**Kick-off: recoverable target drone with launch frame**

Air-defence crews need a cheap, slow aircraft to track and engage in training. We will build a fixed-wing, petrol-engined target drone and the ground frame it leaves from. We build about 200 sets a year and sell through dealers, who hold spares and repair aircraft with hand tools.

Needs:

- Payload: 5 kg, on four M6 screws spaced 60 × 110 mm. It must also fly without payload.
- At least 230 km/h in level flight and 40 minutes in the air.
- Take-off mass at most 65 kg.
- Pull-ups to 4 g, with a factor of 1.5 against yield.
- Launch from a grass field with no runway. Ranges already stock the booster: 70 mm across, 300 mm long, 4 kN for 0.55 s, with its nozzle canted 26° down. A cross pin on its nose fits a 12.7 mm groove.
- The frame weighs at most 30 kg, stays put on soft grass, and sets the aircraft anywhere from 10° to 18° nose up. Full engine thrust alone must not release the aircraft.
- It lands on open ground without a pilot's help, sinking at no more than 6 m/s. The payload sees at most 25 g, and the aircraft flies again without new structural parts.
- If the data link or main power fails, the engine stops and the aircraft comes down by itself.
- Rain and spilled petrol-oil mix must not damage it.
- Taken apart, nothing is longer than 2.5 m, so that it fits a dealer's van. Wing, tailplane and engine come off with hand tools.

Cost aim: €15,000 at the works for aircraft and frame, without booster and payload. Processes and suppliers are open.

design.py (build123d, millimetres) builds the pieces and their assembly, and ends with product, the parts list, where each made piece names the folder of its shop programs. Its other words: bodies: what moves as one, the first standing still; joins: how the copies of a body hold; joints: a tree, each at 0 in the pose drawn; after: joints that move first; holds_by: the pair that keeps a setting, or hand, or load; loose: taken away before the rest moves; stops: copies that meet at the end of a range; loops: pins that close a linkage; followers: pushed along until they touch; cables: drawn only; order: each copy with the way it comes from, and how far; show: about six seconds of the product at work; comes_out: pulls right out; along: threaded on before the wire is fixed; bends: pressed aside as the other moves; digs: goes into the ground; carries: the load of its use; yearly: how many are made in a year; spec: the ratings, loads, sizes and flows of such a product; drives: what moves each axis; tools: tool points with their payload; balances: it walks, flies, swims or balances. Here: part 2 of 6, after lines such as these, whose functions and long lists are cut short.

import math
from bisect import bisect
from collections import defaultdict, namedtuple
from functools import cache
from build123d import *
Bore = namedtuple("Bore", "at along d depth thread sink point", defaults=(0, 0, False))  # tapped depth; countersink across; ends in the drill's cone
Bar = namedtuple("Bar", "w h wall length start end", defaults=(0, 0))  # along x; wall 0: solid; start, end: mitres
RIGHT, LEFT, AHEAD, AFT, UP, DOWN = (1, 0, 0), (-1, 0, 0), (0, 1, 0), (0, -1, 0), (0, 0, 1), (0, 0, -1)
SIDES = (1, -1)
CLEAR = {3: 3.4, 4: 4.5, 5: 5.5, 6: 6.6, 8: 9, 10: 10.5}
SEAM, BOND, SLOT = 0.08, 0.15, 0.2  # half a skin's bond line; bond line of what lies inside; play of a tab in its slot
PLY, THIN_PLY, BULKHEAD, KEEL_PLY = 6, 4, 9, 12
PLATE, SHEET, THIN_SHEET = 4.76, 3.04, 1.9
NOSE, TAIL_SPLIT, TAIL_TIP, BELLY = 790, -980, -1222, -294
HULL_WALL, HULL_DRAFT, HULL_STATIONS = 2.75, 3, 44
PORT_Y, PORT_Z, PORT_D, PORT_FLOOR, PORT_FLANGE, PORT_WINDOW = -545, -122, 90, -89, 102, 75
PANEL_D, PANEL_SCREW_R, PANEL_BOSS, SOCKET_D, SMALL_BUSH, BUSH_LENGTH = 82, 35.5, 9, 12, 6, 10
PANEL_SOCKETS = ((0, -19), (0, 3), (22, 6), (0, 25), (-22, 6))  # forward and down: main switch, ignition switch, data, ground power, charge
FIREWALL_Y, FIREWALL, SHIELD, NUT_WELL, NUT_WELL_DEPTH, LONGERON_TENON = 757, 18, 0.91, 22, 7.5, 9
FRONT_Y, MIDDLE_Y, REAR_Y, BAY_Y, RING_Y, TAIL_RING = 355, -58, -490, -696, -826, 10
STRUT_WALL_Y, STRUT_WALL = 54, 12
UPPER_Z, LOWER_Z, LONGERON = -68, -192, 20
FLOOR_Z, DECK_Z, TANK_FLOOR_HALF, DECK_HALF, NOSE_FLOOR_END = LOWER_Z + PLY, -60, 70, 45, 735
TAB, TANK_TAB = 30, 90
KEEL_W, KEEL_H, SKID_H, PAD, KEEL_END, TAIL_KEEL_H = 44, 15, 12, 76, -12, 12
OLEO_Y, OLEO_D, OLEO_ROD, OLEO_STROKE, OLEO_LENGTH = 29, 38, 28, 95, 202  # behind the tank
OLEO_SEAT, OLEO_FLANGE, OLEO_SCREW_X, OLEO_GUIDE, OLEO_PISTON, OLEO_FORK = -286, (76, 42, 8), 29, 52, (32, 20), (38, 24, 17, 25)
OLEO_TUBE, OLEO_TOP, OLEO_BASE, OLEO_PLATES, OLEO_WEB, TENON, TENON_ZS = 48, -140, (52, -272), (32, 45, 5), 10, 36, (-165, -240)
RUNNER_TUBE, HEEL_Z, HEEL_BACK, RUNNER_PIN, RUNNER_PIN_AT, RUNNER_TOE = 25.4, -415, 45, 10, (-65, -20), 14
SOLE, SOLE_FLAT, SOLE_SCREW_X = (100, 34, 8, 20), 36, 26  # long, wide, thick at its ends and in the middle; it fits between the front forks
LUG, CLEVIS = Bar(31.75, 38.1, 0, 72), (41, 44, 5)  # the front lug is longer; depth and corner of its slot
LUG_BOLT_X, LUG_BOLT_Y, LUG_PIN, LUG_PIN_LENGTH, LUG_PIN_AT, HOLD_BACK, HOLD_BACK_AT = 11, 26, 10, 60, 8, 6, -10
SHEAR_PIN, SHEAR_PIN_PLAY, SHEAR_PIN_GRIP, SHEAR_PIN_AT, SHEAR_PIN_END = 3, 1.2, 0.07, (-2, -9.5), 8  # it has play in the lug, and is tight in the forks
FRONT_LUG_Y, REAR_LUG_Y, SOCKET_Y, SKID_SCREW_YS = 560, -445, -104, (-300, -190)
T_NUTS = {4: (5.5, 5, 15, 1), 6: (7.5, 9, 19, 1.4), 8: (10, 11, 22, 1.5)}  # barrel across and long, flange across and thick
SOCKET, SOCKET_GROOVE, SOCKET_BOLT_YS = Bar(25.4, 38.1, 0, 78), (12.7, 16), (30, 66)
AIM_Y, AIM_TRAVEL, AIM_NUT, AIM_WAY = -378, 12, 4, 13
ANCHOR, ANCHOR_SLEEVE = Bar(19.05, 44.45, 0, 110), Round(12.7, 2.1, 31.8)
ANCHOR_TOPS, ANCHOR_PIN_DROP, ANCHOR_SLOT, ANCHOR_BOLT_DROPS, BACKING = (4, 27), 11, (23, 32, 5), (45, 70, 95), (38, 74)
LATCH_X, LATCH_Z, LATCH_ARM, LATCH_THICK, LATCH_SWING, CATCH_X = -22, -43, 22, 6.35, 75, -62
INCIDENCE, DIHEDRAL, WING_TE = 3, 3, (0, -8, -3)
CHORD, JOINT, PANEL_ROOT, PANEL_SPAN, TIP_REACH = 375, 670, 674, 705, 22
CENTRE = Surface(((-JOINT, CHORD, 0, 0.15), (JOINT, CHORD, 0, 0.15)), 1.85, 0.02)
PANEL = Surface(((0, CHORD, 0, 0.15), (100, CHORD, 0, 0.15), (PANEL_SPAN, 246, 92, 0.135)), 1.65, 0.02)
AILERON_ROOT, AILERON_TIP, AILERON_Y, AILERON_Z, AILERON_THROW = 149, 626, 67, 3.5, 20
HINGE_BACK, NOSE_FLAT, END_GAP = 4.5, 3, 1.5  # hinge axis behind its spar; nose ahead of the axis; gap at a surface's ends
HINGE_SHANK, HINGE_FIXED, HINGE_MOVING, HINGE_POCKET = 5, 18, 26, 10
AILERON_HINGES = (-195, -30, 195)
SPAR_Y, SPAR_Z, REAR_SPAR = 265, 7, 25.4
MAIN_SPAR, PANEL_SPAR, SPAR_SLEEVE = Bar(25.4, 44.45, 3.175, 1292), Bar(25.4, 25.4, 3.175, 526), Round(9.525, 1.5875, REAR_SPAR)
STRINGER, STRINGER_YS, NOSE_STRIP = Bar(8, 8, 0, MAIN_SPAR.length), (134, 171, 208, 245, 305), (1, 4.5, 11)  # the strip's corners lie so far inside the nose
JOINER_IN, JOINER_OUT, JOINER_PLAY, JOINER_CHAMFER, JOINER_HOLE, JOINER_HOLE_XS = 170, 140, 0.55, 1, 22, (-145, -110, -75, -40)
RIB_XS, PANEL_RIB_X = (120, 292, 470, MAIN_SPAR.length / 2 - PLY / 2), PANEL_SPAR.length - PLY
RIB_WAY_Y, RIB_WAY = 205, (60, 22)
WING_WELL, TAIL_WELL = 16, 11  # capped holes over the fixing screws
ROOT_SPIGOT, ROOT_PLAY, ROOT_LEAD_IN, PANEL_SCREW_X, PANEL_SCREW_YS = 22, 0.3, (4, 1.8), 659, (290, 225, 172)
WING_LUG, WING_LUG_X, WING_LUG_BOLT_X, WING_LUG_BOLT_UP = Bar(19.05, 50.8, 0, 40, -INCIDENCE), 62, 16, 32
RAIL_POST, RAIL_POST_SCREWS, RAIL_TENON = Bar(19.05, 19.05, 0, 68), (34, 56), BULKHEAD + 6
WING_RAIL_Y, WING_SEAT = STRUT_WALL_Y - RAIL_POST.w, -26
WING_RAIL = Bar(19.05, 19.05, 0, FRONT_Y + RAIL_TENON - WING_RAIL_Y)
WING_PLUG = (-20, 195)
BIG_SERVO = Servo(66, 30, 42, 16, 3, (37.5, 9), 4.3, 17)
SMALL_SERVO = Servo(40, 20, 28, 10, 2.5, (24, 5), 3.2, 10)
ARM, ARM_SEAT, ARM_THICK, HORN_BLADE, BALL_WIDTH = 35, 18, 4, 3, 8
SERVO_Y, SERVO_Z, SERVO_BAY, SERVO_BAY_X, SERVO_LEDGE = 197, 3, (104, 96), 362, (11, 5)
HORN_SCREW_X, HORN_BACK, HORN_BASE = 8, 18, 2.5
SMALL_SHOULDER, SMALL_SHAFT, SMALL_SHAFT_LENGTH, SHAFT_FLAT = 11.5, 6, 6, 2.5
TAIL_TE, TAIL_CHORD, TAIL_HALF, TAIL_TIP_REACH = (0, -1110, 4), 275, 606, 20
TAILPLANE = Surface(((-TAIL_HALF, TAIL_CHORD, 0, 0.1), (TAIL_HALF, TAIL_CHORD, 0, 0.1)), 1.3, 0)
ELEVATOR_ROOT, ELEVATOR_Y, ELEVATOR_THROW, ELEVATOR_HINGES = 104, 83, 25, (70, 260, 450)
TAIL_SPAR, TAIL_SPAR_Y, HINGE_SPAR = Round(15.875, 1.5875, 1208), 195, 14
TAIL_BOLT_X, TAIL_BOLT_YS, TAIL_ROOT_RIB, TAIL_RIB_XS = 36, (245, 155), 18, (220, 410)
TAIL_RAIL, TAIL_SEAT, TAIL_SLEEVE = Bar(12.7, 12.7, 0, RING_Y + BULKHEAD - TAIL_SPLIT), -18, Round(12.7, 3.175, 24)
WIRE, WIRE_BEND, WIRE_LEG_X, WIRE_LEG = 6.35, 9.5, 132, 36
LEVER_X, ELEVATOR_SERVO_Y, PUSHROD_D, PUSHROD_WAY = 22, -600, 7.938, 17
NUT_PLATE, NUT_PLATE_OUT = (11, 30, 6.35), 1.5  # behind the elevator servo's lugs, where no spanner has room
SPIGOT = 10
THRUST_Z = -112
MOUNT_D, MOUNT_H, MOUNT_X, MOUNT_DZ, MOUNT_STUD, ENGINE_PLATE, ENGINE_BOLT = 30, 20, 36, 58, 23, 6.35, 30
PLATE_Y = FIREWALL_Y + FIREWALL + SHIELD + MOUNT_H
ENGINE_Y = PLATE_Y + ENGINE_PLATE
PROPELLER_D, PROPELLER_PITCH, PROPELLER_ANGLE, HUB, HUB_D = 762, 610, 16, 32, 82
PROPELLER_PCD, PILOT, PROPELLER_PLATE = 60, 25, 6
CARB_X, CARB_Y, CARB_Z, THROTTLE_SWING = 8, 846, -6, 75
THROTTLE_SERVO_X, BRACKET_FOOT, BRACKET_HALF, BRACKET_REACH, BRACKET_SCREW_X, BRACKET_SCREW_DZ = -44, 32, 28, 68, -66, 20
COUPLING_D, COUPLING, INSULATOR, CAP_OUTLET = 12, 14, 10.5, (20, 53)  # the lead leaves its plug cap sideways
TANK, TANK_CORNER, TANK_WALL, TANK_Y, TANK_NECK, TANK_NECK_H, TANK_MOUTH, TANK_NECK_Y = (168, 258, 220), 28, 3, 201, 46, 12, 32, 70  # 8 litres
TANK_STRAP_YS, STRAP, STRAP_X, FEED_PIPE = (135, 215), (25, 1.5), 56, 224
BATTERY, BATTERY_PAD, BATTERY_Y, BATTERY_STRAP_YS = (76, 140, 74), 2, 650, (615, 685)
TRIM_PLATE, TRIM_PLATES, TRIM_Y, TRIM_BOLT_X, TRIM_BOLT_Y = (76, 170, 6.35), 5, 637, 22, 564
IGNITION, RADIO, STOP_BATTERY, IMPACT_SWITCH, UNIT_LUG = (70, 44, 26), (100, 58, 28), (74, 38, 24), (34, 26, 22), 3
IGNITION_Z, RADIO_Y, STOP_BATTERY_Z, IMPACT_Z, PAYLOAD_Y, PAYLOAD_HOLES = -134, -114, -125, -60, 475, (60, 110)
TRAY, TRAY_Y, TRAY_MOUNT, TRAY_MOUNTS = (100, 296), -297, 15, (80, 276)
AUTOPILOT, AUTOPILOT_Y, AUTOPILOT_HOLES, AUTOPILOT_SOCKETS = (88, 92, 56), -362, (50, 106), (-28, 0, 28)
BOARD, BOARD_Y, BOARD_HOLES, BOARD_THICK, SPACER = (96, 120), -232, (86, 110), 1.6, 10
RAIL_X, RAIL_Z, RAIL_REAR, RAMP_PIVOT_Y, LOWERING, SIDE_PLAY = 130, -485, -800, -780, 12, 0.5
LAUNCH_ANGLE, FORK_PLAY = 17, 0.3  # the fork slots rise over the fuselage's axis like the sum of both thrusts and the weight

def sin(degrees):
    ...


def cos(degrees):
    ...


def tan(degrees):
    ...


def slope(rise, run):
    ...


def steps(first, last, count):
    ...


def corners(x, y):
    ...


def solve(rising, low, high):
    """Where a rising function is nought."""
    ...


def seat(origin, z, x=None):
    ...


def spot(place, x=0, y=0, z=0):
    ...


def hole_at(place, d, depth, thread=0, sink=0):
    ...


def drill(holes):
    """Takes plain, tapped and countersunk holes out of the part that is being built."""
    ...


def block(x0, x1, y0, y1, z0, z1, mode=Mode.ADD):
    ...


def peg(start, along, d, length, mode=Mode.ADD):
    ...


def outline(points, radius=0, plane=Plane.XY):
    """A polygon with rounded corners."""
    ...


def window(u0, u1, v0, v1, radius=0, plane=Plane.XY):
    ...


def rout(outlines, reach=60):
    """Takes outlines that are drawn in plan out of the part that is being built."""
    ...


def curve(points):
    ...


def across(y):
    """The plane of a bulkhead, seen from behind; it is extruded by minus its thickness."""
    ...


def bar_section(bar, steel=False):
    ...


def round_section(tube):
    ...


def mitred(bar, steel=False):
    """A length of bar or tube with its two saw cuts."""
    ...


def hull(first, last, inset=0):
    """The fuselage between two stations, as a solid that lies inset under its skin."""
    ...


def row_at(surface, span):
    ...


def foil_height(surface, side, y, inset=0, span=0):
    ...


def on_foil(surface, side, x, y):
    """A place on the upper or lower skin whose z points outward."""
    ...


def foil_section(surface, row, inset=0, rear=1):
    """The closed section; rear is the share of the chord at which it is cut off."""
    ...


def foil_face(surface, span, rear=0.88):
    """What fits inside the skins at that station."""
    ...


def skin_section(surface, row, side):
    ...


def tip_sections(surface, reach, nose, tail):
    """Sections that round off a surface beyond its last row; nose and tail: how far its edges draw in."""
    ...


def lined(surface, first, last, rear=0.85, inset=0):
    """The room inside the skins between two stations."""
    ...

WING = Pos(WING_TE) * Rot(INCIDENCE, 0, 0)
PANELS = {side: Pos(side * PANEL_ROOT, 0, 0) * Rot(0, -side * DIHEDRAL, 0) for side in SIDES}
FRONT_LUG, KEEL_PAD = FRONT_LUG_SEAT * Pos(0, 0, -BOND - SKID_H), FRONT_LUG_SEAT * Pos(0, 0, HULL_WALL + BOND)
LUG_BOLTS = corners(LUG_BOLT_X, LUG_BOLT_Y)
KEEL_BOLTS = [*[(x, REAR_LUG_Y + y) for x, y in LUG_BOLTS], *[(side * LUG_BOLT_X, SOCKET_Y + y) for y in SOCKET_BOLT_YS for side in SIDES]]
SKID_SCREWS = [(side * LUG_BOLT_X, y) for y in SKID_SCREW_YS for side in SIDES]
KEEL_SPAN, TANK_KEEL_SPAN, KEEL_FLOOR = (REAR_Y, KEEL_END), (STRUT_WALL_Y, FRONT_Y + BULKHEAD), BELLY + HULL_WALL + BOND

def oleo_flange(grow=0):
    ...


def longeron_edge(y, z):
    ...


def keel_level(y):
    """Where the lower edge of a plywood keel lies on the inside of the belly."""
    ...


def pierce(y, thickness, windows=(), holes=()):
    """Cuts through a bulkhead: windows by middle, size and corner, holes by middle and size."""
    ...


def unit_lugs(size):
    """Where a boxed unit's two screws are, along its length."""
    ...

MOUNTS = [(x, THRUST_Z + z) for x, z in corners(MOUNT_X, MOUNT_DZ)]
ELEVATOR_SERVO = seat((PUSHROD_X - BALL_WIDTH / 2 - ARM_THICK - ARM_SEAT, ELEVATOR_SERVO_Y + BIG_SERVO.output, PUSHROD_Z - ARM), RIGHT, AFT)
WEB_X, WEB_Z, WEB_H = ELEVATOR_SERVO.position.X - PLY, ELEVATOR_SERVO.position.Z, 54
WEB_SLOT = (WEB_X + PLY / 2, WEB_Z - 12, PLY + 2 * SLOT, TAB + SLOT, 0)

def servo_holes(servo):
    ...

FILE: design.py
def make_latch_arm():
    with BuildPart() as arm:
        with BuildSketch():
            Circle(6.5)
            add(window(0, LATCH_ARM, -4.5, 4.5, 3))
            Circle(SMALL_SHAFT / 2 + 0.1, mode=Mode.SUBTRACT)
            add(window(SHAFT_FLAT + 0.1, 5, -3, 3))
        extrude(amount=LATCH_THICK)
    return arm.part


def longeron(z):
    with BuildPart() as strip:
        outer = [(longeron_edge(y, z), y, 0) for y in steps(BAY_Y, FIREWALL_Y + LONGERON_TENON, 36)]
        inner = [(x - LONGERON, y, 0) for x, y, _ in outer[::-1]]
        extrude(Face(Wire([curve(outer), Edge.make_line(outer[-1], inner[0]), curve(inner), Edge.make_line(inner[-1], outer[0])])), PLY, dir=UP)
    return strip.part


def make_upper_longeron():
    return longeron(UPPER_Z)


def make_lower_longeron():
    return longeron(LOWER_Z)


TRIM_BOLTS = [(side * TRIM_BOLT_X, TRIM_BOLT_Y) for side in SIDES]
PAYLOAD_BOLTS = [(x, PAYLOAD_Y + y) for x, y in corners(PAYLOAD_HOLES[0] / 2, PAYLOAD_HOLES[1] / 2)]


def floor_outline(first, last):
    right = [(round(longeron_edge(y, LOWER_Z)) - 3, y) for y in steps(first, last, 3)]
    return outline(right + [(-x, y) for x, y in right[::-1]])


def make_nose_floor():
    """Payload and trim plates are screwed into T-nuts, which all lie under the hatch's opening."""
    with BuildPart() as floor:
        with BuildSketch():
            add(floor_outline(FRONT_Y + BULKHEAD, NOSE_FLOOR_END))
            with Locations(*[(side * (BATTERY[0] / 2 + 1), y) for y in BATTERY_STRAP_YS for side in SIDES]):
                Rectangle(7, STRAP[0] + 2, mode=Mode.SUBTRACT)
            with Locations(*PAYLOAD_BOLTS, *TRIM_BOLTS):
                Circle(T_NUTS[6][0] / 2, mode=Mode.SUBTRACT)
        extrude(amount=BULKHEAD)
    return floor.part


def make_trim_plate():
    """Under the flight battery; one comes off for each kilogram of payload."""
    with BuildPart() as plate:
        with BuildSketch():
            with Locations((0, TRIM_Y)):
                RectangleRounded(*TRIM_PLATE[:2], 6)
            with Locations(*TRIM_BOLTS):
                Circle(CLEAR[6] / 2, mode=Mode.SUBTRACT)
        extrude(amount=TRIM_PLATE[2])
    return plate.part


def make_rear_floor():
    with BuildPart() as floor:
        with BuildSketch():
            add(floor_outline(REAR_Y + BULKHEAD, MIDDLE_Y))
            with Locations((0, TRAY_Y)):
                RectangleRounded(120, 220, 40, mode=Mode.SUBTRACT)
                with GridLocations(*TRAY_MOUNTS, 2, 2):
                    Circle(CLEAR[4] / 2, mode=Mode.SUBTRACT)
            with Locations(*[(x, RADIO_Y) for x in unit_lugs(RADIO)]):
                Circle(T_NUTS[4][0] / 2, mode=Mode.SUBTRACT)
        extrude(amount=PLY)
    return floor.part


def make_tank_floor():
    """Lies on its keel, and is let into both bulkheads with it; the straps go round it in its notches."""
    with BuildPart() as floor:
        with BuildSketch():
            add(window(-TANK_FLOOR_HALF, TANK_FLOOR_HALF, STRUT_WALL_Y + STRUT_WALL, FRONT_Y))
            add(window(-TANK_TAB / 2, TANK_TAB / 2, *TANK_KEEL_SPAN))
            with Locations(*[(side * TANK_FLOOR_HALF, y) for y in TANK_STRAP_YS for side in SIDES]):
                Rectangle(2 * (TANK_FLOOR_HALF - STRAP_X), STRAP[0] + 2, mode=Mode.SUBTRACT)
        extrude(amount=PLY)
    return floor.part


def make_parachute_deck():
    with BuildPart() as deck:
        with BuildSketch():
            add(window(-DECK_HALF, DECK_HALF, TAIL_SPLIT + TAIL_RING, BAY_Y))
            add(window(22 - TAB / 2, 22 + TAB / 2, BAY_Y, BAY_Y + PLY))
        extrude(amount=THIN_PLY)
    return deck.part


NUT_PLATE_TAPS = [Bore((-NUT_PLATE_OUT, side * BIG_SERVO.holes[1], NUT_PLATE[2]), DOWN, 4, NUT_PLATE[2], NUT_PLATE[2]) for side in SIDES]


def make_nut_plate():
    with BuildPart() as plate:
        with BuildSketch():
            RectangleRounded(*NUT_PLATE[:2], 2)
        extrude(amount=NUT_PLATE[2])
        drill(NUT_PLATE_TAPS)
    return plate.part


def make_servo_web():
    """Drawn in the frame of the elevator servo, whose lugs lie on its top face."""
    front, rear = (ELEVATOR_SERVO.position.Y - y for y in (REAR_Y + BULKHEAD, BAY_Y + PLY))
    with BuildPart() as web:
        with BuildSketch():
            add(window(front, rear, -WEB_H / 2, WEB_H / 2))
            add(window(front - BULKHEAD, rear + PLY, WEB_Z - WEB_SLOT[1] - TAB / 2, WEB_Z - WEB_SLOT[1] + TAB / 2))
            Rectangle(BIG_SERVO.length + 0.6, BIG_SERVO.width + 0.6, mode=Mode.SUBTRACT)
            with Locations(*servo_holes(BIG_SERVO)):
                Circle(BIG_SERVO.hole / 2, mode=Mode.SUBTRACT)
        extrude(amount=-PLY)
    return web.part


VEE = KEEL_W / 2 * tan(HULL_DRAFT)
KEEL_SECTION = [(0, 0), (KEEL_W / 2, VEE + 0.2), (KEEL_W / 2, KEEL_H), (-KEEL_W / 2, KEEL_H), (-KEEL_W / 2, VEE + 0.2)]
SKID_SECTION = [(0, SKID_H), (-KEEL_W / 2, SKID_H + VEE), (-KEEL_W / 2, 0), (KEEL_W / 2, 0), (KEEL_W / 2, SKID_H + VEE)]
KEEL_HOLES = [*[Bore((x, y, KEEL_H), DOWN, T_NUTS[6][0], KEEL_H) for x, y in KEEL_BOLTS], *[Bore((x, y, 0), UP, 2.8, KEEL_H) for x, y in SKID_SCREWS],
              Bore((0, AIM_Y, KEEL_H), DOWN, CLEAR[8], KEEL_H)]
SKID_HOLES = [*[Bore((x, y, 0), UP, CLEAR[6], SKID_H + 1) for x, y in KEEL_BOLTS], *[Bore((x, y, 0), UP, CLEAR[4], SKID_H + 1, sink=8.2) for x, y in SKID_SCREWS],
              Bore((0, AIM_Y, 0), UP, T_NUTS[8][0], SKID_H + 1)]
STRAP_WAY = (STRAP[0] + 4, STRAP[1] + 1.5)


def belly_strip(section, span, holes):
    with BuildPart() as strip:
        extrude(outline(section, plane=across(span[0])), span[0] - span[1])
        drill(holes)
    return strip.part


def make_keel():
    return belly_strip(KEEL_SECTION, KEEL_SPAN, KEEL_HOLES)


def make_skid():
    return belly_strip(SKID_SECTION, KEEL_SPAN, SKID_HOLES)


def make_tank_keel():
    """Runs through both bulkheads of the tank's bay; a new strap is drawn through its groove by the old one."""
    with BuildPart() as keel:
        extrude(outline(KEEL_SECTION, plane=across(TANK_KEEL_SPAN[0])), TANK_KEEL_SPAN[0] - TANK_KEEL_SPAN[1])
        for y in TANK_STRAP_YS:
            block(-KEEL_W, KEEL_W, y - STRAP_WAY[0] / 2, y + STRAP_WAY[0] / 2, KEEL_H - STRAP_WAY[1], KEEL_H, Mode.SUBTRACT)
    return keel.part


OLEO = Pos(0, OLEO_Y, OLEO_SEAT)
OLEO_SCREWS = [OLEO * seat((side * OLEO_SCREW_X, 0, 0), DOWN) for side in SIDES]


def make_strut_socket():
    """A beam between the middle and the strut bulkhead, with two tenons in each. Its base is bonded round the belly's opening, and the strut's flange bears on it."""
    rear, (rear_half, front_half, plate), low = MIDDLE_Y + BULKHEAD, OLEO_PLATES, TENON_ZS[1] - TENON / 2 - 4
    with BuildPart() as socket:
        block(-OLEO_BASE[0], OLEO_BASE[0], KEEL_END, STRUT_WALL_Y, BELLY, OLEO_BASE[1])
        add(hull(MIDDLE_Y, STRUT_WALL_Y + PAD, HULL_WALL + BOND), mode=Mode.INTERSECT)
        peg((0, OLEO_Y, OLEO_BASE[1]), UP, OLEO_TUBE, OLEO_TOP - OLEO_BASE[1])
        block(-front_half, front_half, STRUT_WALL_Y - plate, STRUT_WALL_Y, OLEO_BASE[1], OLEO_TOP)
        block(-rear_half, rear_half, rear, rear + plate, low, OLEO_TOP)
        extrude(outline([(rear, low), (KEEL_END - 10, low), (KEEL_END, OLEO_BASE[1]), (OLEO_Y, OLEO_BASE[1]), (OLEO_Y, OLEO_TOP), (rear, OLEO_TOP)], plane=Plane.YZ), OLEO_WEB / 2, both=True)
        for z in TENON_ZS:
            for y, thickness in ((MIDDLE_Y, BULKHEAD), (STRUT_WALL_Y, STRUT_WALL)):
                block(-TENON / 2, TENON / 2, y, y + thickness, z - TENON / 2, z + TENON / 2)
        extrude(Pos(0, 0, OLEO_SEAT) * oleo_flange(0.5), -OLEO_FLANGE[2], mode=Mode.SUBTRACT)
        drill([Bore(spot(OLEO), UP, OLEO_D + 0.3, OLEO_TOP - OLEO_SEAT, sink=OLEO_D + 1.5), *[hole_at(place, 7, 11) for place in OLEO_SCREWS]])
    return socket.part


def belly_line(first, last, up=0):
    return curve([(y, keel_level(y) + up) for y in steps(first, last, 12)])


def over_belly(first, last, top):
    """The face between the belly and an edge above it."""
    low = belly_line(first, last)
    return Face(Wire([low, Edge.make_line(low @ 1, top @ 1), top, Edge.make_line(top @ 0, low @ 0)]))


def make_nose_keel():
    """Takes the front lug's load up into the floor, the front bulkhead and the firewall, and straps the belly's seam."""
    first, pad = FRONT_Y + BULKHEAD, Location(spot(KEEL_PAD)[1:], KEEL_PAD.orientation.X)
    with BuildPart() as web:
        with BuildSketch():
            add(over_belly(first, FIREWALL_Y, Edge.make_line((first, FLOOR_Z), (FIREWALL_Y, FLOOR_Z))))
            add(pad * window(-PAD / 2 - SLOT, PAD / 2 + SLOT, -10, KEEL_H + BOND), mode=Mode.SUBTRACT)
            with Locations(*[pad * Pos(side * LUG_BOLT_Y, KEEL_H) for side in SIDES]):
                Rectangle(T_NUTS[6][2] + 1, 5, mode=Mode.SUBTRACT)
            add(window(first + 25, first + 125, FLOOR_Z - 62, FLOOR_Z - 22, 18), mode=Mode.SUBTRACT)
            with Locations(*[(y, FLOOR_Z) for y in BATTERY_STRAP_YS]):
                Rectangle(STRAP[0] + 2, 2 * STRAP[1] + 1, mode=Mode.SUBTRACT)
        extrude(amount=KEEL_PLY / 2, both=True, dir=UP)
    return web.part


def make_tail_keel():
    """Straps the belly's seam from the keel to the tail ring."""
    span = (TAIL_SPLIT + TAIL_RING, REAR_Y)
    with BuildPart() as strip:
        extrude(over_belly(*span, belly_line(*span, TAIL_KEEL_H)), KEEL_PLY / 2, both=True, dir=UP)
    return strip.part


RUNNER_PIVOT = spot(FRONT_LUG, 0, *RUNNER_PIN_AT)
RUNNER_REACH = math.dist(RUNNER_PIVOT[1:], (OLEO_Y, HEEL_Z))  # from heel to pin
RUNNER_SLIDE = solve(lambda slide: math.dist(spot(FRONT_LUG * Pos(0, slide, 0), 0, *RUNNER_PIN_AT)[1:], (OLEO_Y, HEEL_Z + OLEO_STROKE)) - RUNNER_REACH, 0, 20)
RUNNER = Bar(RUNNER_TUBE, RUNNER_TUBE, 3.175, round(HEEL_BACK + RUNNER_REACH + RUNNER_TOE))
HEEL = Pos(0, OLEO_Y, HEEL_Z) * Rot(slope(RUNNER_PIVOT[2] - HEEL_Z, RUNNER_PIVOT[1] - OLEO_Y), 0, 0) * seat((0, 0, 0), UP, AHEAD)
RUNNER_HOLES = [*[Bore((HEEL_BACK + x, RUNNER.w / 2, 0), AFT, d, RUNNER.w) for x, d in ((0, 10.2), (RUNNER_REACH, RUNNER_PIN))],
                *[Bore((HEEL_BACK + side * SOLE_SCREW_X, 0, RUNNER.h / 2), DOWN, CLEAR[6], RUNNER.h) for side in SIDES]]
SOLE_SCREWS = [Pos(side * SOLE_SCREW_X, 0, -RUNNER.h / 2) for side in SIDES]
SOLE_HALF = [(SOLE[0] / 2, 0), (SOLE[0] / 2, SOLE[2]), (SOLE_FLAT / 2, SOLE[3])]
SOLE_SECTION = [(side * x, -RUNNER.h / 2 - down) for side in SIDES for x, down in SOLE_HALF[::side]]
SOLE_SPAN, SOLE_HOLES = (-SOLE[1] / 2, SOLE[1] / 2), [hole_at(place, 7, 11)._replace(point=True) for place in SOLE_SCREWS]


def make_runner():
    with BuildPart() as runner:
        extrude(bar_section(RUNNER), RUNNER.length)
        drill(RUNNER_HOLES)
    return runner.part


def make_sole():
    """The wearing shoe under the heel; it is bevelled so that hard ground meets it under the strut."""
    return belly_strip(SOLE_SECTION, SOLE_SPAN, SOLE_HOLES)


def belly_pad(place, low, high, inset, mode, hole):
    """Fills in between the curved belly and a flat seat, for the front lug's screws."""
    with BuildPart() as pad:
        extrude(window(-KEEL_W / 2, KEEL_W / 2, -PAD / 2, PAD / 2, 6, Plane.XY.offset(low)), high - low)
        add(place.inverse() * hull(FRONT_LUG_Y - PAD, FRONT_LUG_Y + PAD, inset), mode=mode)
        drill([Bore((x, y, low), UP, hole, high - low) for x, y in LUG_BOLTS])
    return pad.part


def make_keel_pad():
    return belly_pad(KEEL_PAD, -3, KEEL_H, HULL_WALL + BOND, Mode.INTERSECT, T_NUTS[6][0])


def make_skid_pad():
    return belly_pad(FRONT_LUG, 0, SKID_H + 5, -BOND, Mode.SUBTRACT, CLEAR[6])


def slung(bar, first):
    """Lays a bar under a seat, lengthwise from y = first, with its y pointing down."""
    return seat((0, first, -bar.w / 2), LEFT, AHEAD)


def lug_holes(middle):
    """Four screws, the pin, and the set screw that locks it; middle: how far from the bar's rear end the screws lie."""
    return [*[Bore((middle + y, LUG.w / 2, x), AFT, CLEAR[6], LUG.w) for x, y in LUG_BOLTS],
            Bore((middle + LUG_PIN_AT, 0, LUG.h / 2), DOWN, LUG_PIN, LUG.h, sink=LUG_PIN + 1), Bore((middle + LUG_PIN_AT, LUG.w / 2, 0), AFT, 5, 12, 12)]


LONG_LUG, LONG_LUG_MIDDLE = LUG._replace(length=LUG.length + CLEVIS[0]), LUG.length / 2 + CLEVIS[0]
LUG_HOLES = [*lug_holes(LUG.length / 2), Bore((LUG.length / 2 + HOLD_BACK_AT, 0, LUG.h / 2), DOWN, HOLD_BACK + 1, LUG.h),
             Bore((LUG.length / 2 + SHEAR_PIN_AT[0], -SHEAR_PIN_AT[1], LUG.h / 2), DOWN, SHEAR_PIN + SHEAR_PIN_PLAY, LUG.h)]
FRONT_LUG_HOLES = lug_holes(LONG_LUG_MIDDLE)
SOCKET_HOLES = [Bore((y, SOCKET.w / 2, side * LUG_BOLT_X), AFT, CLEAR[6], SOCKET.w) for y in SOCKET_BOLT_YS for side in SIDES]


def make_launch_lug():
    with BuildPart() as lug:
        extrude(bar_section(LUG), LUG.length)
        drill(LUG_HOLES)
    return lug.part


def clevis_slot():
    half = RUNNER.w / 2 + SIDE_PLAY
    return window(-15, CLEVIS[1], -half, half, CLEVIS[2], Plane.XZ)


def runner_slot():
    """The runner's pin slides forward in it as the strut goes in."""
    x, y, half = LONG_LUG_MIDDLE + RUNNER_PIN_AT[0], -RUNNER_PIN_AT[1] - LUG.w / 2, (RUNNER_PIN + FORK_PLAY) / 2
    return window(round(x - half - 1), round(x + RUNNER_SLIDE + half + 1), y - half, y + half, RUNNER_PIN / 2)


def make_front_lug():
    """Its rear end is the clevis of the runner."""
    with BuildPart() as lug:
        extrude(bar_section(LONG_LUG), LONG_LUG.length)
        extrude(clevis_slot(), LUG.w, both=True, mode=Mode.SUBTRACT)
        extrude(runner_slot(), LUG.h, both=True, mode=Mode.SUBTRACT)
        drill(FRONT_LUG_HOLES)
    return lug.part


def make_booster_socket():
    """The groove is open aft, so the spent booster drops away."""
    wide, deep = SOCKET_GROOVE
    with BuildPart() as socket:
        extrude(bar_section(SOCKET), SOCKET.length)
        with BuildSketch():
            SlotOverall(2 * deep, wide)
        extrude(amount=SOCKET.h, both=True, mode=Mode.SUBTRACT)
        drill(SOCKET_HOLES)
    return socket.part


ANCHOR_HOLES = [Bore((ANCHOR_PIN_DROP, 0, ANCHOR.h / 2), DOWN, 8.5, ANCHOR.h), *[Bore((drop, ANCHOR.w / 2, 0), AFT, 8, ANCHOR.w, ANCHOR.w) for drop in ANCHOR_BOLT_DROPS]]


def anchor_slot():
    deep, wide, corner = ANCHOR_SLOT
    return window(-15, deep, -wide / 2, wide / 2, corner, Plane.XZ)


def make_riser_anchor():
    """A clevis that stands out of the skin; the bridle's sewn eye lies on a sleeve between its cheeks."""
    with BuildPart() as anchor:
        extrude(bar_section(ANCHOR), ANCHOR.length)
        extrude(anchor_slot(), ANCHOR.w, both=True, mode=Mode.SUBTRACT)
        drill(ANCHOR_HOLES)
    return anchor.part


def make_anchor_sleeve():
    with BuildPart() as sleeve:
        extrude(round_section(ANCHOR_SLEEVE), ANCHOR_SLEEVE.length)
    return sleeve.part


def make_backing_plate():
    """Spreads the pull of an anchor's three screws over the far side of its bulkhead."""
    with BuildPart() as plate:
        with BuildSketch():
            RectangleRounded(*BACKING, 8)
            with Locations(*[(0, drop - ANCHOR_BOLT_DROPS[1]) for drop in ANCHOR_BOLT_DROPS]):
                Circle(CLEAR[8] / 2, mode=Mode.SUBTRACT)
        extrude(amount=SHEET)
    return plate.part


def wing_lug_seat(side, y):
    return seat((side * WING_LUG_X, y, (WING_SEAT - WING_TE[2] - y * sin(INCIDENCE)) / cos(INCIDENCE)), LEFT, UP)


REAR_SPAR_Y = AILERON_Y + HINGE_BACK
WING_LUG_YS = (SPAR_Y + (MAIN_SPAR.w + WING_LUG.w) / 2, REAR_SPAR_Y + REAR_SPAR + WING_LUG.w / 2)
WING_LUGS = [wing_lug_seat(side, y) for y in WING_LUG_YS for side in SIDES]
WING_RAIL_HOLES = [*[Bore((spot(WING * lug)[1] - WING_RAIL_Y, 0, WING_RAIL.h / 2), (sin(INCIDENCE), 0, -cos(INCIDENCE)), 8, WING_RAIL.h + 1, WING_RAIL.h + 1) for lug in WING_LUGS[::2]],
                   Bore((RAIL_POST.w / 2, 0, WING_RAIL.h / 2), DOWN, 8.5, WING_RAIL.h)]
RAIL_POST_HOLES = [Bore((0, 0, 0), RIGHT, 8, 23, 19), *[Bore((drop, RAIL_POST.w / 2, 0), AFT, CLEAR[6], RAIL_POST.w) for drop in RAIL_POST_SCREWS]]
TAIL_RAIL_HOLES = [Bore((TAIL_TE[1] + y - TAIL_SPLIT, 0, TAIL_RAIL.h / 2), DOWN, 6, TAIL_RAIL.h, TAIL_RAIL.h) for y in TAIL_BOLT_YS]


def make_rail_post():
    with BuildPart() as post:
        extrude(bar_section(RAIL_POST), RAIL_POST.length)
        drill(RAIL_POST_HOLES)
    return post.part


def make_wing_rail():
    """Its nose plugs into the front bulkhead and its tail is screwed on a post: with both rails out, the tank lifts out through the wing's saddle."""
    with BuildPart() as rail:
        extrude(bar_section(WING_RAIL), WING_RAIL.length)
        drill(WING_RAIL_HOLES)
    return rail.part


def make_tail_rail():
    with BuildPart() as rail:
        extrude(bar_section(TAIL_RAIL), TAIL_RAIL.length)
        drill(TAIL_RAIL_HOLES)
    return rail.part


PORT = seat((PORT_FLOOR, PORT_Y, PORT_Z), LEFT, AHEAD)
PANEL_SCREWS = [(PANEL_SCREW_R * cos(a), PANEL_SCREW_R * sin(a)) for a in (45, 135, 225, 315)]


def make_port_well():
    """The round recess in the left side, with a flange that is bonded inside the shell."""
    span = (PORT_Y - PORT_FLANGE / 2 - 10, PORT_Y + PORT_FLANGE / 2 + 10)
    with BuildPart() as well:
        peg(spot(PORT), LEFT, PORT_FLANGE, 30)
        add(hull(*span, HULL_WALL + BOND), mode=Mode.INTERSECT)
        add(hull(*span, HULL_WALL + 3), mode=Mode.SUBTRACT)
        add(Solid.make_cylinder(PORT_D / 2 - BOND, 40, Plane(PORT * Pos(0, 0, -9))) & hull(*span, 0.3))
        peg(spot(PORT), LEFT, PORT_D - 5, 40, Mode.SUBTRACT)
        drill([hole_at(PORT, PORT_WINDOW, 10)])
        for x, y in PANEL_SCREWS:
            peg(spot(PORT, x, y), RIGHT, PANEL_BOSS, 9)
        drill([hole_at(PORT * Pos(x, y, 0), 2.3, 10) for x, y in PANEL_SCREWS])
    return well.part


def make_service_panel():
    with BuildPart() as panel:
        with BuildSketch():
            Circle(PANEL_D / 2)
            with Locations(*PANEL_SCREWS):
                Circle(1.6, mode=Mode.SUBTRACT)
            with Locations(PANEL_SOCKETS[0], *PANEL_SOCKETS[2:]):
                Circle(SOCKET_D / 2 + 0.15, mode=Mode.SUBTRACT)
            with Locations(PANEL_SOCKETS[1]):
                Circle(SMALL_BUSH / 2 + 0.15, mode=Mode.SUBTRACT)
        extrude(amount=THIN_SHEET)
    return panel.part

def tank_body(inset):
    """Parted at half height; the neck stands on top."""
    wide, long, high = (size - 2 * inset for size in TANK)
    with BuildPart() as body:
        with BuildSketch():
            RectangleRounded(wide, long, TANK_CORNER + 6 - inset)
        extrude(amount=high / 2, taper=1, both=True)
        fillet([edge for edge in body.edges() if abs(edge.center().Z) > high / 2 - 1], TANK_CORNER - inset)
        with Locations((0, TANK_NECK_Y, high / 2 - 1)):
            Cone(TANK_NECK / 2 - inset + 0.4, TANK_NECK / 2 - inset, TANK_NECK_H + 1, align=(Align.CENTER, Align.CENTER, Align.MIN))
        root, rim = (edge for edge in body.edges().filter_by(GeomType.CIRCLE).sort_by(Axis.Z) if edge.is_closed)
        fillet(rim, 6.5 - inset)
        fillet(body.edges().sort_by_distance(root.position_at(0.5))[0], 2 + inset)
    return body.part


TANK_HOLES = [Bore((0, TANK_NECK_Y, TANK[2] / 2 + TANK_NECK_H), DOWN, TANK_MOUTH, 2 * TANK_WALL)]


def make_fuel_tank():
    with BuildPart() as tank:
        add(tank_body(0))
        add(tank_body(TANK_WALL), mode=Mode.SUBTRACT)
        drill(TANK_HOLES)
    return tank.part


TRAY_TAPS = [*[Bore((x, AUTOPILOT_Y - TRAY_Y + y, PLATE), DOWN, 4, PLATE, PLATE) for x, y in corners(AUTOPILOT_HOLES[0] / 2, AUTOPILOT_HOLES[1] / 2)],
             *[Bore((x, BOARD_Y - TRAY_Y + y, PLATE), DOWN, 3, PLATE, PLATE) for x, y in corners(BOARD_HOLES[0] / 2, BOARD_HOLES[1] / 2)]]


def make_avionics_tray():
    with BuildPart() as tray:
        with BuildSketch():
            RectangleRounded(*TRAY, 8)
            with GridLocations(*TRAY_MOUNTS, 2, 2):
                Circle(CLEAR[4] / 2, mode=Mode.SUBTRACT)
            with Locations((0, AUTOPILOT_Y - TRAY_Y), (0, BOARD_Y - TRAY_Y)):
                RectangleRounded(64, 76, 14, mode=Mode.SUBTRACT)
        extrude(amount=PLATE)
        drill(TRAY_TAPS)
    return tray.part


def make_junction_board():
    with BuildPart() as board:
        with BuildSketch():
            Rectangle(*BOARD)
            with GridLocations(*BOARD_HOLES, 2, 2):
                Circle(1.6, mode=Mode.SUBTRACT)
        extrude(amount=BOARD_THICK)
    return board.part


# ================================================================ engine installation
BRACKET_SCREWS = [(BRACKET_SCREW_X, CARB_Z + side * BRACKET_SCREW_DZ) for side in SIDES]
ENGINE_PLATE_TAPS = [Bore((x, ENGINE_Y, z), AFT, 4, ENGINE_PLATE, ENGINE_PLATE) for x, z in BRACKET_SCREWS]
THROTTLE_SERVO = seat((THROTTLE_SERVO_X, CARB_Y - SMALL_SERVO.output, CARB_Z), RIGHT, AHEAD)
THROTTLE = THROTTLE_SERVO * Pos(SMALL_SERVO.output, 0, 0)


def make_engine_plate():
    """The ear at the top left carries the throttle servo."""
    half, low, high = MOUNT_X + 14, THRUST_Z - MOUNT_DZ - 14, THRUST_Z + MOUNT_DZ + 14
    ear = THROTTLE_SERVO_X - BRACKET_FOOT
    with BuildPart() as plate:
        extrude(outline([(-half, low), (half, low), (half, high), (THROTTLE_SERVO_X + 12, high), (THROTTLE_SERVO_X, CARB_Z + BRACKET_HALF), (ear, CARB_Z + BRACKET_HALF),
                         (ear, high), (-half, high - 28)], 8, across(PLATE_Y)), -ENGINE_PLATE)
        pierce(PLATE_Y, ENGINE_PLATE, holes=[*[(x, z, CLEAR[8]) for x, z in MOUNTS], (0, THRUST_Z, 44),
                                             *[(x, THRUST_Z + z, CLEAR[8]) for x, z in corners(ENGINE_BOLT, ENGINE_BOLT)]])
        drill(ENGINE_PLATE_TAPS)
    return plate.part


def make_throttle_bracket():
    """An angle whose foot lies on the engine plate; the servo hangs in its flange."""
    x, y, t = THROTTLE_SERVO_X, ENGINE_Y, THIN_SHEET
    with BuildPart() as bracket:
        with BuildSketch(Plane.XY.offset(CARB_Z)) as angle:
            add(outline([(x - BRACKET_FOOT, y), (x, y), (x, y + BRACKET_REACH), (x - t, y + BRACKET_REACH), (x - t, y + t), (x - BRACKET_FOOT, y + t)]))
            for corner, radius in (((x, y, 0), 2 * t), ((x - t, y + t, 0), t)):
                fillet(angle.vertices().sort_by_distance(corner)[0], radius)
        extrude(amount=BRACKET_HALF, both=True)
        extrude(window(-SMALL_SERVO.length / 2 - 0.3, SMALL_SERVO.length / 2 + 0.3, -SMALL_SERVO.width / 2 - 0.3, SMALL_SERVO.width / 2 + 0.3,
                       plane=Plane(THROTTLE_SERVO)), -t, mode=Mode.SUBTRACT)
        drill([hole_at(THROTTLE_SERVO * Pos(u, v, 0), CLEAR[3], t) for u, v in servo_holes(SMALL_SERVO)])
        drill([Bore((u, y + t, z), AFT, CLEAR[4], t) for u, z in BRACKET_SCREWS])
    return bracket.part


COUPLING_SCREWS = [Bore((COUPLING_D / 2, 0, z), LEFT, 3, COUPLING_D / 2, COUPLING_D / 2 - 2) for z in (3, COUPLING - 3)]


def make_throttle_coupling():
    with BuildPart() as coupling:
        Cylinder(COUPLING_D / 2, COUPLING, align=(Align.CENTER, Align.CENTER, Align.MIN))
        chamfer(coupling.edges().filter_by(GeomType.CIRCLE).sort_by(Axis.Z)[-1], 0.4)
        drill([Bore((0, 0, 0), UP, SMALL_SHAFT + 0.1, COUPLING), *COUPLING_SCREWS])
    return coupling.part


PROPELLER_BOLTS = [(PROPELLER_PCD / 2 * cos(a), PROPELLER_PCD / 2 * sin(a)) for a in range(0, 360, 60)]
PROPELLER_PLATE_HOLES = [Bore((x, y, PROPELLER_PLATE), DOWN, 8.5, PROPELLER_PLATE) for x, y in PROPELLER_BOLTS]


def make_propeller_plate():
    with BuildPart() as plate:
        Cylinder(HUB_D / 2 - 2, PROPELLER_PLATE, align=(Align.CENTER, Align.CENTER, Align.MIN))
        Hole(PILOT / 2 + 0.05)
        chamfer(plate.edges().filter_by(GeomType.CIRCLE).group_by(Axis.Z)[-1], 1)
        drill(PROPELLER_PLATE_HOLES)
    return plate.part


# ================================================================ wing
AILERON_X = (AILERON_ROOT + AILERON_TIP) / 2
AILERON_SERVO_X = AILERON_X + HORN_BLADE / 2 - ARM_THICK - ARM_SEAT
AILERON_SERVOS = {side: seat((side * AILERON_SERVO_X, SERVO_Y, SERVO_Z), (side, 0, 0), AFT) for side in SIDES}
PANEL_SCREWS_AT = [on_foil(CENTRE, 1, side * PANEL_SCREW_X, y) for side in SIDES for y in PANEL_SCREW_YS]
WING_CAPS = [on_foil(CENTRE, 1, lug.position.X, lug.position.Y) for lug in WING_LUGS]
WING_SOCKET = on_foil(CENTRE, -1, *WING_PLUG)


def centre_cutouts(side):
    """Outlines that are routed out of the upper or lower centre skin."""
    cuts = [window(*sorted((way_ * AILERON_ROOT, way_ * AILERON_TIP)), -20, REAR_SPAR_Y, 3.2) for way_ in SIDES]
    if side > 0:
        return cuts
    cuts += [Pos(way_ * SERVO_BAY_X, SERVO_Y) * window(-SERVO_BAY[0] / 2, SERVO_BAY[0] / 2, -SERVO_BAY[1] / 2, SERVO_BAY[1] / 2, 8) for way_ in SIDES]
    return cuts + [Pos(lug.position.X, lug.position.Y) * window(-WING_LUG.h / 2 - 1.5, WING_LUG.h / 2 + 1.5, -WING_LUG.w / 2 - 1.5, WING_LUG.w / 2 + 1.5, 3.2) for lug in WING_LUGS]


def centre_holes(side):
    if side < 0:
        return [hole_at(WING_SOCKET, SOCKET_D + 0.2, 3)]
    return [hole_at(place, WING_WELL, 3) for place in WING_CAPS] + [hole_at(place, CLEAR[5], 3) for place in PANEL_SCREWS_AT]


def straight_skin(surface, side, cutouts, holes):
    with BuildPart() as skin:
        extrude(skin_section(surface, surface.rows[0], side), surface.rows[1][0] - surface.rows[0][0], dir=RIGHT)
        rout(cutouts)
        drill(holes)
    return skin.part


def make_centre_upper_skin():
    return straight_skin(CENTRE, 1, centre_cutouts(1), centre_holes(1))


def make_centre_lower_skin():
    return straight_skin(CENTRE, -1, centre_cutouts(-1), centre_holes(-1))


def tapered_skin(surface, side, rows):
    with BuildPart() as skin:
        loft([skin_section(surface, row, side) for row in rows], ruled=True)
    return skin.part


def mirrored(right):
    with BuildPart() as left:
        add(right)
        mirror(about=Plane.YZ, mode=Mode.REPLACE)
    return left.part


@cache
def make_right_upper_skin():
    return tapered_skin(PANEL, 1, PANEL.rows)


@cache
def make_right_lower_skin():
    return tapered_skin(PANEL, -1, PANEL.rows)


def make_left_upper_skin():
    return mirrored(make_right_upper_skin())


def make_left_lower_skin():
    return mirrored(make_right_lower_skin())


def lug_bolts(lugs):
    """Where the two bolts of each lug enter its front face."""
    return [seat((lug.position.X + side * WING_LUG_BOLT_X, lug.position.Y + WING_LUG.w / 2, lug.position.Z + WING_LUG_BOLT_UP), AHEAD, RIGHT) for lug in lugs for side in SIDES]


WING_LUG_HOLES = [Bore((WING_LUG.length, 0, 0), LEFT, 8.5, WING_LUG.length + 1),
                  *[Bore((WING_LUG_BOLT_UP, WING_LUG.w / 2, side * WING_LUG_BOLT_X), AFT, 6.2, WING_LUG.w) for side in SIDES]]
SLEEVE_HOLE = 9.6
MAIN_SPAR_HOLES = [Bore((bolt.position.X + MAIN_SPAR.length / 2, MAIN_SPAR.w / 2, bolt.position.Z - SPAR_Z), AFT, SLEEVE_HOLE, MAIN_SPAR.w) for bolt in lug_bolts(WING_LUGS[:2])]
REAR_SPAR_HOLES = [hole_at(bolt * Pos(0, 0, -WING_LUG.w), SLEEVE_HOLE, REAR_SPAR) for bolt in lug_bolts(WING_LUGS[2:])]
REAR_SPAR_HOLES += [Bore((side * AILERON_X + x, REAR_SPAR_Y, AILERON_Z), AHEAD, HINGE_SHANK + 0.1, HINGE_FIXED - 2) for side in SIDES for x in AILERON_HINGES]


def spar_section(surface, rear, width):
    """A wooden strip that fills the depth between the skins."""
    return [(y, round(foil_height(surface, side, y, surface.skin + 0.1 - SEAM), 1)) for y, side in ((rear, -1), (rear + width, -1), (rear + width, 1), (rear, 1))]


def nose_section(surface):
    """A wooden strip inside the leading edge, which locates both skins and laps their seam."""
    ys = [surface.rows[0][1] - surface.skin - depth for depth in NOSE_STRIP]
    return [(y, round(foil_height(surface, side, y, surface.skin + 0.1 - SEAM), 1)) for side in SIDES for y in ys[::side]]


REAR_SPAR_SECTION, WING_NOSE_SECTION = spar_section(CENTRE, REAR_SPAR_Y, REAR_SPAR), nose_section(CENTRE)
STRINGERS = [on_foil(CENTRE, 1, 0, y) * Pos(0, 0, -CENTRE.skin - 0.1 - STRINGER.h / 2) for y in STRINGER_YS]


def make_wing_lug():
    with BuildPart() as lug:
        mitred(WING_LUG)
        drill(WING_LUG_HOLES)
    return lug.part


def make_main_spar():
    with BuildPart() as spar:
        extrude(bar_section(MAIN_SPAR), MAIN_SPAR.length)
        drill(MAIN_SPAR_HOLES)
    return spar.part


def make_rear_spar():
    with BuildPart() as spar:
        extrude(outline(REAR_SPAR_SECTION, plane=Plane.YZ), JOINT - 1, both=True)
        drill(REAR_SPAR_HOLES)
    return spar.part


def make_spar_sleeve():
    """Takes the preload of a lug's screw through the spar, from the lug to the washer."""
    with BuildPart() as sleeve:
        extrude(round_section(SPAR_SLEEVE), SPAR_SLEEVE.length)
    return sleeve.part


def make_stringer():
    """Five keep the upper skin from buckling, to about 17 MPa."""
    with BuildPart() as stringer:
        extrude(bar_section(STRINGER), STRINGER.length)
    return stringer.part


def make_wing_nose_strip():
    with BuildPart() as strip:
        extrude(outline(WING_NOSE_SECTION, plane=Plane.YZ), MAIN_SPAR.length / 2, both=True)
    return strip.part


def rib_blank(surface, thickness, rear, front=None, span=0):
    """A rib from x = 0, between two places on the chord."""
    extrude(foil_face(surface, span, 0.96 if front else 0.88).translate((-span, 0, 0)), thickness, dir=RIGHT)
    block(-1, thickness + 1, rear, front or 500, -50, 50, Mode.INTERSECT)


def spar_window(spar, play, length=PLY, first=0):
    block(first, first + length, SPAR_Y - spar.w / 2 - play, SPAR_Y + spar.w / 2 + play, SPAR_Z - spar.h / 2 - play, SPAR_Z + spar.h / 2 + play, Mode.SUBTRACT)


def rib_way(y, z, size, length=PLY, first=0):
    extrude(window(y - size[0] / 2, y + size[0] / 2, z - size[1] / 2, z + size[1] / 2, size[1] / 2 - 1, Plane.YZ.offset(first)), length, mode=Mode.SUBTRACT)


def make_centre_rib():
    with BuildPart() as rib:
        rib_blank(CENTRE, PLY, REAR_SPAR_Y + REAR_SPAR, WING_NOSE_SECTION[2][0])
        spar_window(MAIN_SPAR, SLOT / 2)
        rib_way(RIB_WAY_Y, SPAR_Z - 2, RIB_WAY)
        rib_way(320, SPAR_Z - 4, (40, 20))
        for place in STRINGERS:
            notch = window(-(STRINGER.w + SLOT) / 2, (STRINGER.w + SLOT) / 2, -(STRINGER.h + SLOT) / 2, STRINGER.h, plane=Plane.YZ)
            extrude(place * notch, PLY, mode=Mode.SUBTRACT)
    return rib.part


def make_trailing_rib():
    with BuildPart() as rib:
        rib_blank(CENTRE, PLY, 22, REAR_SPAR_Y)
    return rib.part


def make_panel_rib():
    with BuildPart() as rib:
        rib_blank(PANEL, PLY, 110, span=PANEL_SPAR.length)
        spar_window(PANEL_SPAR, SLOT / 2)
        rib_way(RIB_WAY_Y, SPAR_Z - 2, (56, 14))
    return rib.part


def make_panel_spar():
    with BuildPart() as spar:
        extrude(bar_section(PANEL_SPAR), PANEL_SPAR.length)
    return spar.part


JOINER_THICK = PANEL_SPAR.w - 2 * PANEL_SPAR.wall - JOINER_PLAY


def joiner_outline():
    """Deep in the main spar, shallow and raised by the dihedral in the panel's spar; x from the panel's root."""
    deep, shallow = MAIN_SPAR.h / 2 - MAIN_SPAR.wall - JOINER_PLAY / 2, PANEL_SPAR.h / 2 - PANEL_SPAR.wall - BOND
    shoulder = MAIN_SPAR.length / 2 - PANEL_ROOT + 2

    def raised(x, z):
        return tuple((Rot(0, 0, DIHEDRAL) * Pos(x, SPAR_Z + z)).position)[:2]

    low = [(-JOINER_IN, SPAR_Z - deep), (shoulder, SPAR_Z - deep), raised(-3, -shallow), raised(JOINER_OUT, -shallow)]
    high = [raised(JOINER_OUT, shallow), raised(-3, shallow), (shoulder, SPAR_Z + deep), (-JOINER_IN, SPAR_Z + deep)]
    return outline(low + high, 6.5)


def make_joiner():
    with BuildPart() as joiner:
        with BuildSketch():
            add(joiner_outline())
            with Locations(*[(x, SPAR_Z) for x in JOINER_HOLE_XS]):
                Circle(JOINER_HOLE / 2, mode=Mode.SUBTRACT)
        extrude(amount=JOINER_THICK)
        chamfer([edge for face in joiner.faces().filter_by(Plane.XY) for edge in face.outer_wire().edges()], JOINER_CHAMFER)
    return joiner.part


@cache
def make_right_panel_root():
    """Takes up the dihedral; one spigot is bonded in the panel, the other plugs into the centre section and is screwed."""
    level = PANELS[1].inverse()
    flange = [level * foil_section(CENTRE, row_at(CENTRE, JOINT + BOND)), foil_section(PANEL, row_at(PANEL, -BOND))]
    tip, inset = JOINT - ROOT_SPIGOT, CENTRE.skin + ROOT_PLAY - SEAM
    spigot = [foil_section(CENTRE, row_at(CENTRE, x), inset + less, 0.73) for x, less in ((tip - 3, ROOT_LEAD_IN[1]), (tip + ROOT_LEAD_IN[0], 0), (JOINT + 1, 0))]
    with BuildPart() as root:
        add(Solid.make_loft(flange, ruled=True))
        add(lined(PANEL, -1, SPIGOT + 4))
        add(level * Solid.make_loft(spigot, ruled=True))
        split(bisect_by=Plane.YZ.offset(tip + 0.5 - PANEL_ROOT))
        spar_window(PANEL_SPAR, BOND, 40, -BOND)
        spar_window(Bar(JOINER_THICK, MAIN_SPAR.h - 2, 0, 0), BOND, 40 - BOND, -40)
        for y, size in ((RIB_WAY_Y - 6, (34, 26)), (135, (46, 18)), (328, (44, 24))):
            rib_way(y, SPAR_Z - 2, size, 60, -40)
        drill([hole_at(level * place * Pos(0, 0, -CENTRE.skin), 6, 11) for place in PANEL_SCREWS_AT[:3]])
    return root.part


def make_left_panel_root():
    return mirrored(make_right_panel_root())


CORE_SPAN = (SPIGOT + 5, PANEL_RIB_X - 1)


def core_groove():
    return Solid.make_box(PANEL_SPAN + 200, PANEL_SPAR.w + 2 * BOND, 60, Plane((-100, SPAR_Y - PANEL_SPAR.w / 2 - BOND, SPAR_Z - PANEL_SPAR.h / 2 - BOND)))


@cache
def make_right_core():  # rigid closed-cell foam
    with BuildPart() as core:
        add(lined(PANEL, *CORE_SPAN))
        add(core_groove(), mode=Mode.SUBTRACT)
    return core.part


def make_left_core():
    return mirrored(make_right_core())


@cache
def make_right_wing_tip():
    with BuildPart() as tip:
        loft(tip_sections(PANEL, TIP_REACH, 22, 14))
        add(lined(PANEL, PANEL_SPAN - SPIGOT - 2, PANEL_SPAN))
        add(lined(PANEL, PANEL_SPAN - SPIGOT - 3, PANEL_SPAN + 6, 0.7, 3), mode=Mode.SUBTRACT)
    return tip.part


def make_left_wing_tip():
    return mirrored(make_right_wing_tip())


def flap_section(surface, hinge_y, hinge_z):
    top, bottom = (round(foil_height(surface, side, hinge_y) - hinge_z, 1) for side in SIDES)
    return [(NOSE_FLAT, 2.5), (-0.5, top), (-hinge_y, surface.skin - hinge_z), (-hinge_y, -surface.skin - hinge_z), (-0.5, bottom), (NOSE_FLAT, -2.5)]


def hinge_holes(places):
    return [Bore((x, NOSE_FLAT, 0), AFT, d, depth, point=True) for x in places for d, depth in ((HINGE_POCKET, NOSE_FLAT + 5), (HINGE_SHANK + 0.1, NOSE_FLAT + HINGE_MOVING + 1))]


AILERON_SECTION, AILERON_LENGTH = flap_section(CENTRE, AILERON_Y, AILERON_Z), AILERON_TIP - AILERON_ROOT - 2 * END_GAP
HORN_TILT = slope(AILERON_SECTION[3][1] - AILERON_SECTION[4][1], AILERON_SECTION[4][0] - AILERON_SECTION[3][0])
HORN_SEAT = Pos(0, *AILERON_SECTION[4]) * Rot(-HORN_TILT, 0, 0) * Pos(0, -HORN_BACK, 0) * Rot(180, 0, 0)
AILERON_HOLES = hinge_holes(AILERON_HINGES) + [hole_at(HORN_SEAT * Pos(side * HORN_SCREW_X, 0, 0), 1.9, 11) for side in SIDES]


def make_aileron():
    with BuildPart() as aileron:
        extrude(outline(AILERON_SECTION, plane=Plane.YZ), AILERON_LENGTH / 2, both=True)
        drill(AILERON_HOLES)
    return aileron.part


def servo_bay_screws():
    return [on_foil(CENTRE, -1, x, SERVO_Y + y) for x, y in corners(SERVO_BAY[0] / 2 - SERVO_LEDGE[0] / 2, 30)]


def servo_bay(grow_x, grow_y, corner):
    half_x, half_y = SERVO_BAY[0] / 2 + grow_x, SERVO_BAY[1] / 2 + grow_y
    return window(-half_x, half_x, SERVO_Y - half_y, SERVO_Y + half_y, corner)


def centre_solid(inset):
    return Solid.extrude(Face(foil_section(CENTRE, row_at(CENTRE, -100), inset, 0.85 if inset else 1)), (200, 0, 0))


def make_servo_frame():
    """Bonded inside the lower skin, round the servo's opening; x from the middle of the opening."""
    with BuildPart() as frame:
        extrude(servo_bay(8, 6, 8), -40)
        extrude(servo_bay(-SERVO_LEDGE[0], -SERVO_LEDGE[1], 3), -40, mode=Mode.SUBTRACT)
        add(centre_solid(CENTRE.skin), mode=Mode.INTERSECT)
        block(-100, 100, 0, CHORD, -7, 1, Mode.SUBTRACT)
        drill([hole_at(place, 2.3, 16) for place in servo_bay_screws()])
    return frame.part


@cache
def make_right_servo_tray():
    """The flush cover of the opening; the servo lies on it between two posts on cross ribs, and its arm comes out through a slot."""
    x, length, rib = AILERON_SERVO_X - SERVO_BAY_X, BIG_SERVO.length / 2, SERVO_BAY[0] / 2 - SERVO_LEDGE[0] - 3
    with BuildPart() as tray:
        extrude(servo_bay(-0.4, -0.4, 7.6), -40)
        add(centre_solid(CENTRE.skin), mode=Mode.SUBTRACT)
        for y in (SERVO_Y + length + 0.3, SERVO_Y - length - 9.3):
            block(x - 12, x, y, y + 9, -30, SERVO_Z + BIG_SERVO.width / 2)
            block(-rib, rib, y, y + 9, -30, SERVO_Z - BIG_SERVO.width / 2 + 0.5)
        add(centre_solid(0), mode=Mode.INTERSECT)
        arm = SERVO_Y - BIG_SERVO.output
        block(x + ARM_SEAT - 1, x + ARM_SEAT + ARM_THICK + 1, arm - 15, arm + 15, -30, -10, Mode.SUBTRACT)
        drill([hole_at(place, 3.2, 3) for place in servo_bay_screws()])
        drill([Bore((x, SERVO_Y + u, SERVO_Z + v), LEFT, 2.8, 12) for u, v in servo_holes(BIG_SERVO)])
    return tray.part


def make_left_servo_tray():
    return mirrored(make_right_servo_tray())


# ================================================================ tailplane and fin
HINGE_SPAR_Y, HINGE_SPAR_SPAN = ELEVATOR_Y + HINGE_BACK, (TAIL_BOLT_X + TAIL_ROOT_RIB / 2, TAIL_HALF - SPIGOT - 1)
HINGE_SPAR_SECTION, TAIL_NOSE_SECTION = spar_section(TAILPLANE, HINGE_SPAR_Y, HINGE_SPAR), nose_section(TAILPLANE)
ELEVATOR_SECTION, ELEVATOR_SPAN = flap_section(TAILPLANE, ELEVATOR_Y, 0), (ELEVATOR_ROOT + END_GAP, TAIL_HALF - END_GAP)
HINGE_SPAR_HOLES = [Bore((ELEVATOR_ROOT + x, HINGE_SPAR_Y, 0), AHEAD, HINGE_SHANK + 0.1, HINGE_SPAR) for x in ELEVATOR_HINGES]
ELEVATOR_HOLES = [*hinge_holes([ELEVATOR_ROOT + x for x in ELEVATOR_HINGES]), Bore((WIRE_LEG_X, NOSE_FLAT, 0), AFT, 6.5, NOSE_FLAT + WIRE_LEG + 1)]
WIRE_SLOT, WIRE_SLOT_DEPTH = 6.5, 11
TAIL_BOLTS = [(side * TAIL_BOLT_X, y) for y in TAIL_BOLT_YS for side in SIDES]
TAIL_CAPS = [on_foil(TAILPLANE, 1, x, y) for x, y in TAIL_BOLTS]


def tail_cutouts(side):
    cuts = [window(*sorted((way_ * ELEVATOR_ROOT, way_ * (TAIL_HALF + 20))), -20, HINGE_SPAR_Y, 3.2) for way_ in SIDES]
    return cuts + [window(LEVER_X - 2.5, LEVER_X + 5.5, ELEVATOR_Y - 14, ELEVATOR_Y + 14, 3.2)] * (side < 0)


def tail_holes(side):
    if side > 0:
        return [hole_at(place, TAIL_WELL, 3) for place in TAIL_CAPS]
    return [Bore((x, y, foil_height(TAILPLANE, side, y) - 1), UP, TAIL_SLEEVE.d + 0.3, 4) for x, y in TAIL_BOLTS]


def make_tail_upper_skin():
    return straight_skin(TAILPLANE, 1, tail_cutouts(1), tail_holes(1))


def make_tail_lower_skin():
    return straight_skin(TAILPLANE, -1, tail_cutouts(-1), tail_holes(-1))


def make_tail_spar():
    with BuildPart() as spar:
        extrude(round_section(TAIL_SPAR), TAIL_SPAR.length)
    return spar.part


def make_hinge_spar():
    with BuildPart() as spar:
        extrude(outline(HINGE_SPAR_SECTION, plane=Plane.YZ.offset(HINGE_SPAR_SPAN[0])), HINGE_SPAR_SPAN[1] - HINGE_SPAR_SPAN[0])
        drill(HINGE_SPAR_HOLES)
    return spar.part


def make_tail_nose_strip():
    with BuildPart() as strip:
        extrude(outline(TAIL_NOSE_SECTION, plane=Plane.YZ), HINGE_SPAR_SPAN[1], both=True)
    return strip.part


TAIL_ROOT_RIB_HOLES = [Bore((TAIL_ROOT_RIB / 2, y, foil_height(TAILPLANE, 1, y)), DOWN, 12.8, 2 * foil_height(TAILPLANE, 1, y)) for y in TAIL_BOLT_YS]


def make_tail_root_rib():
    with BuildPart() as rib:
        rib_blank(TAILPLANE, TAIL_ROOT_RIB, HINGE_SPAR_Y + HINGE_SPAR, TAIL_NOSE_SECTION[2][0])
        drill([Bore((0, TAIL_SPAR_Y, 0), RIGHT, TAIL_SPAR.d + SLOT, TAIL_ROOT_RIB), *TAIL_ROOT_RIB_HOLES])
    return rib.part
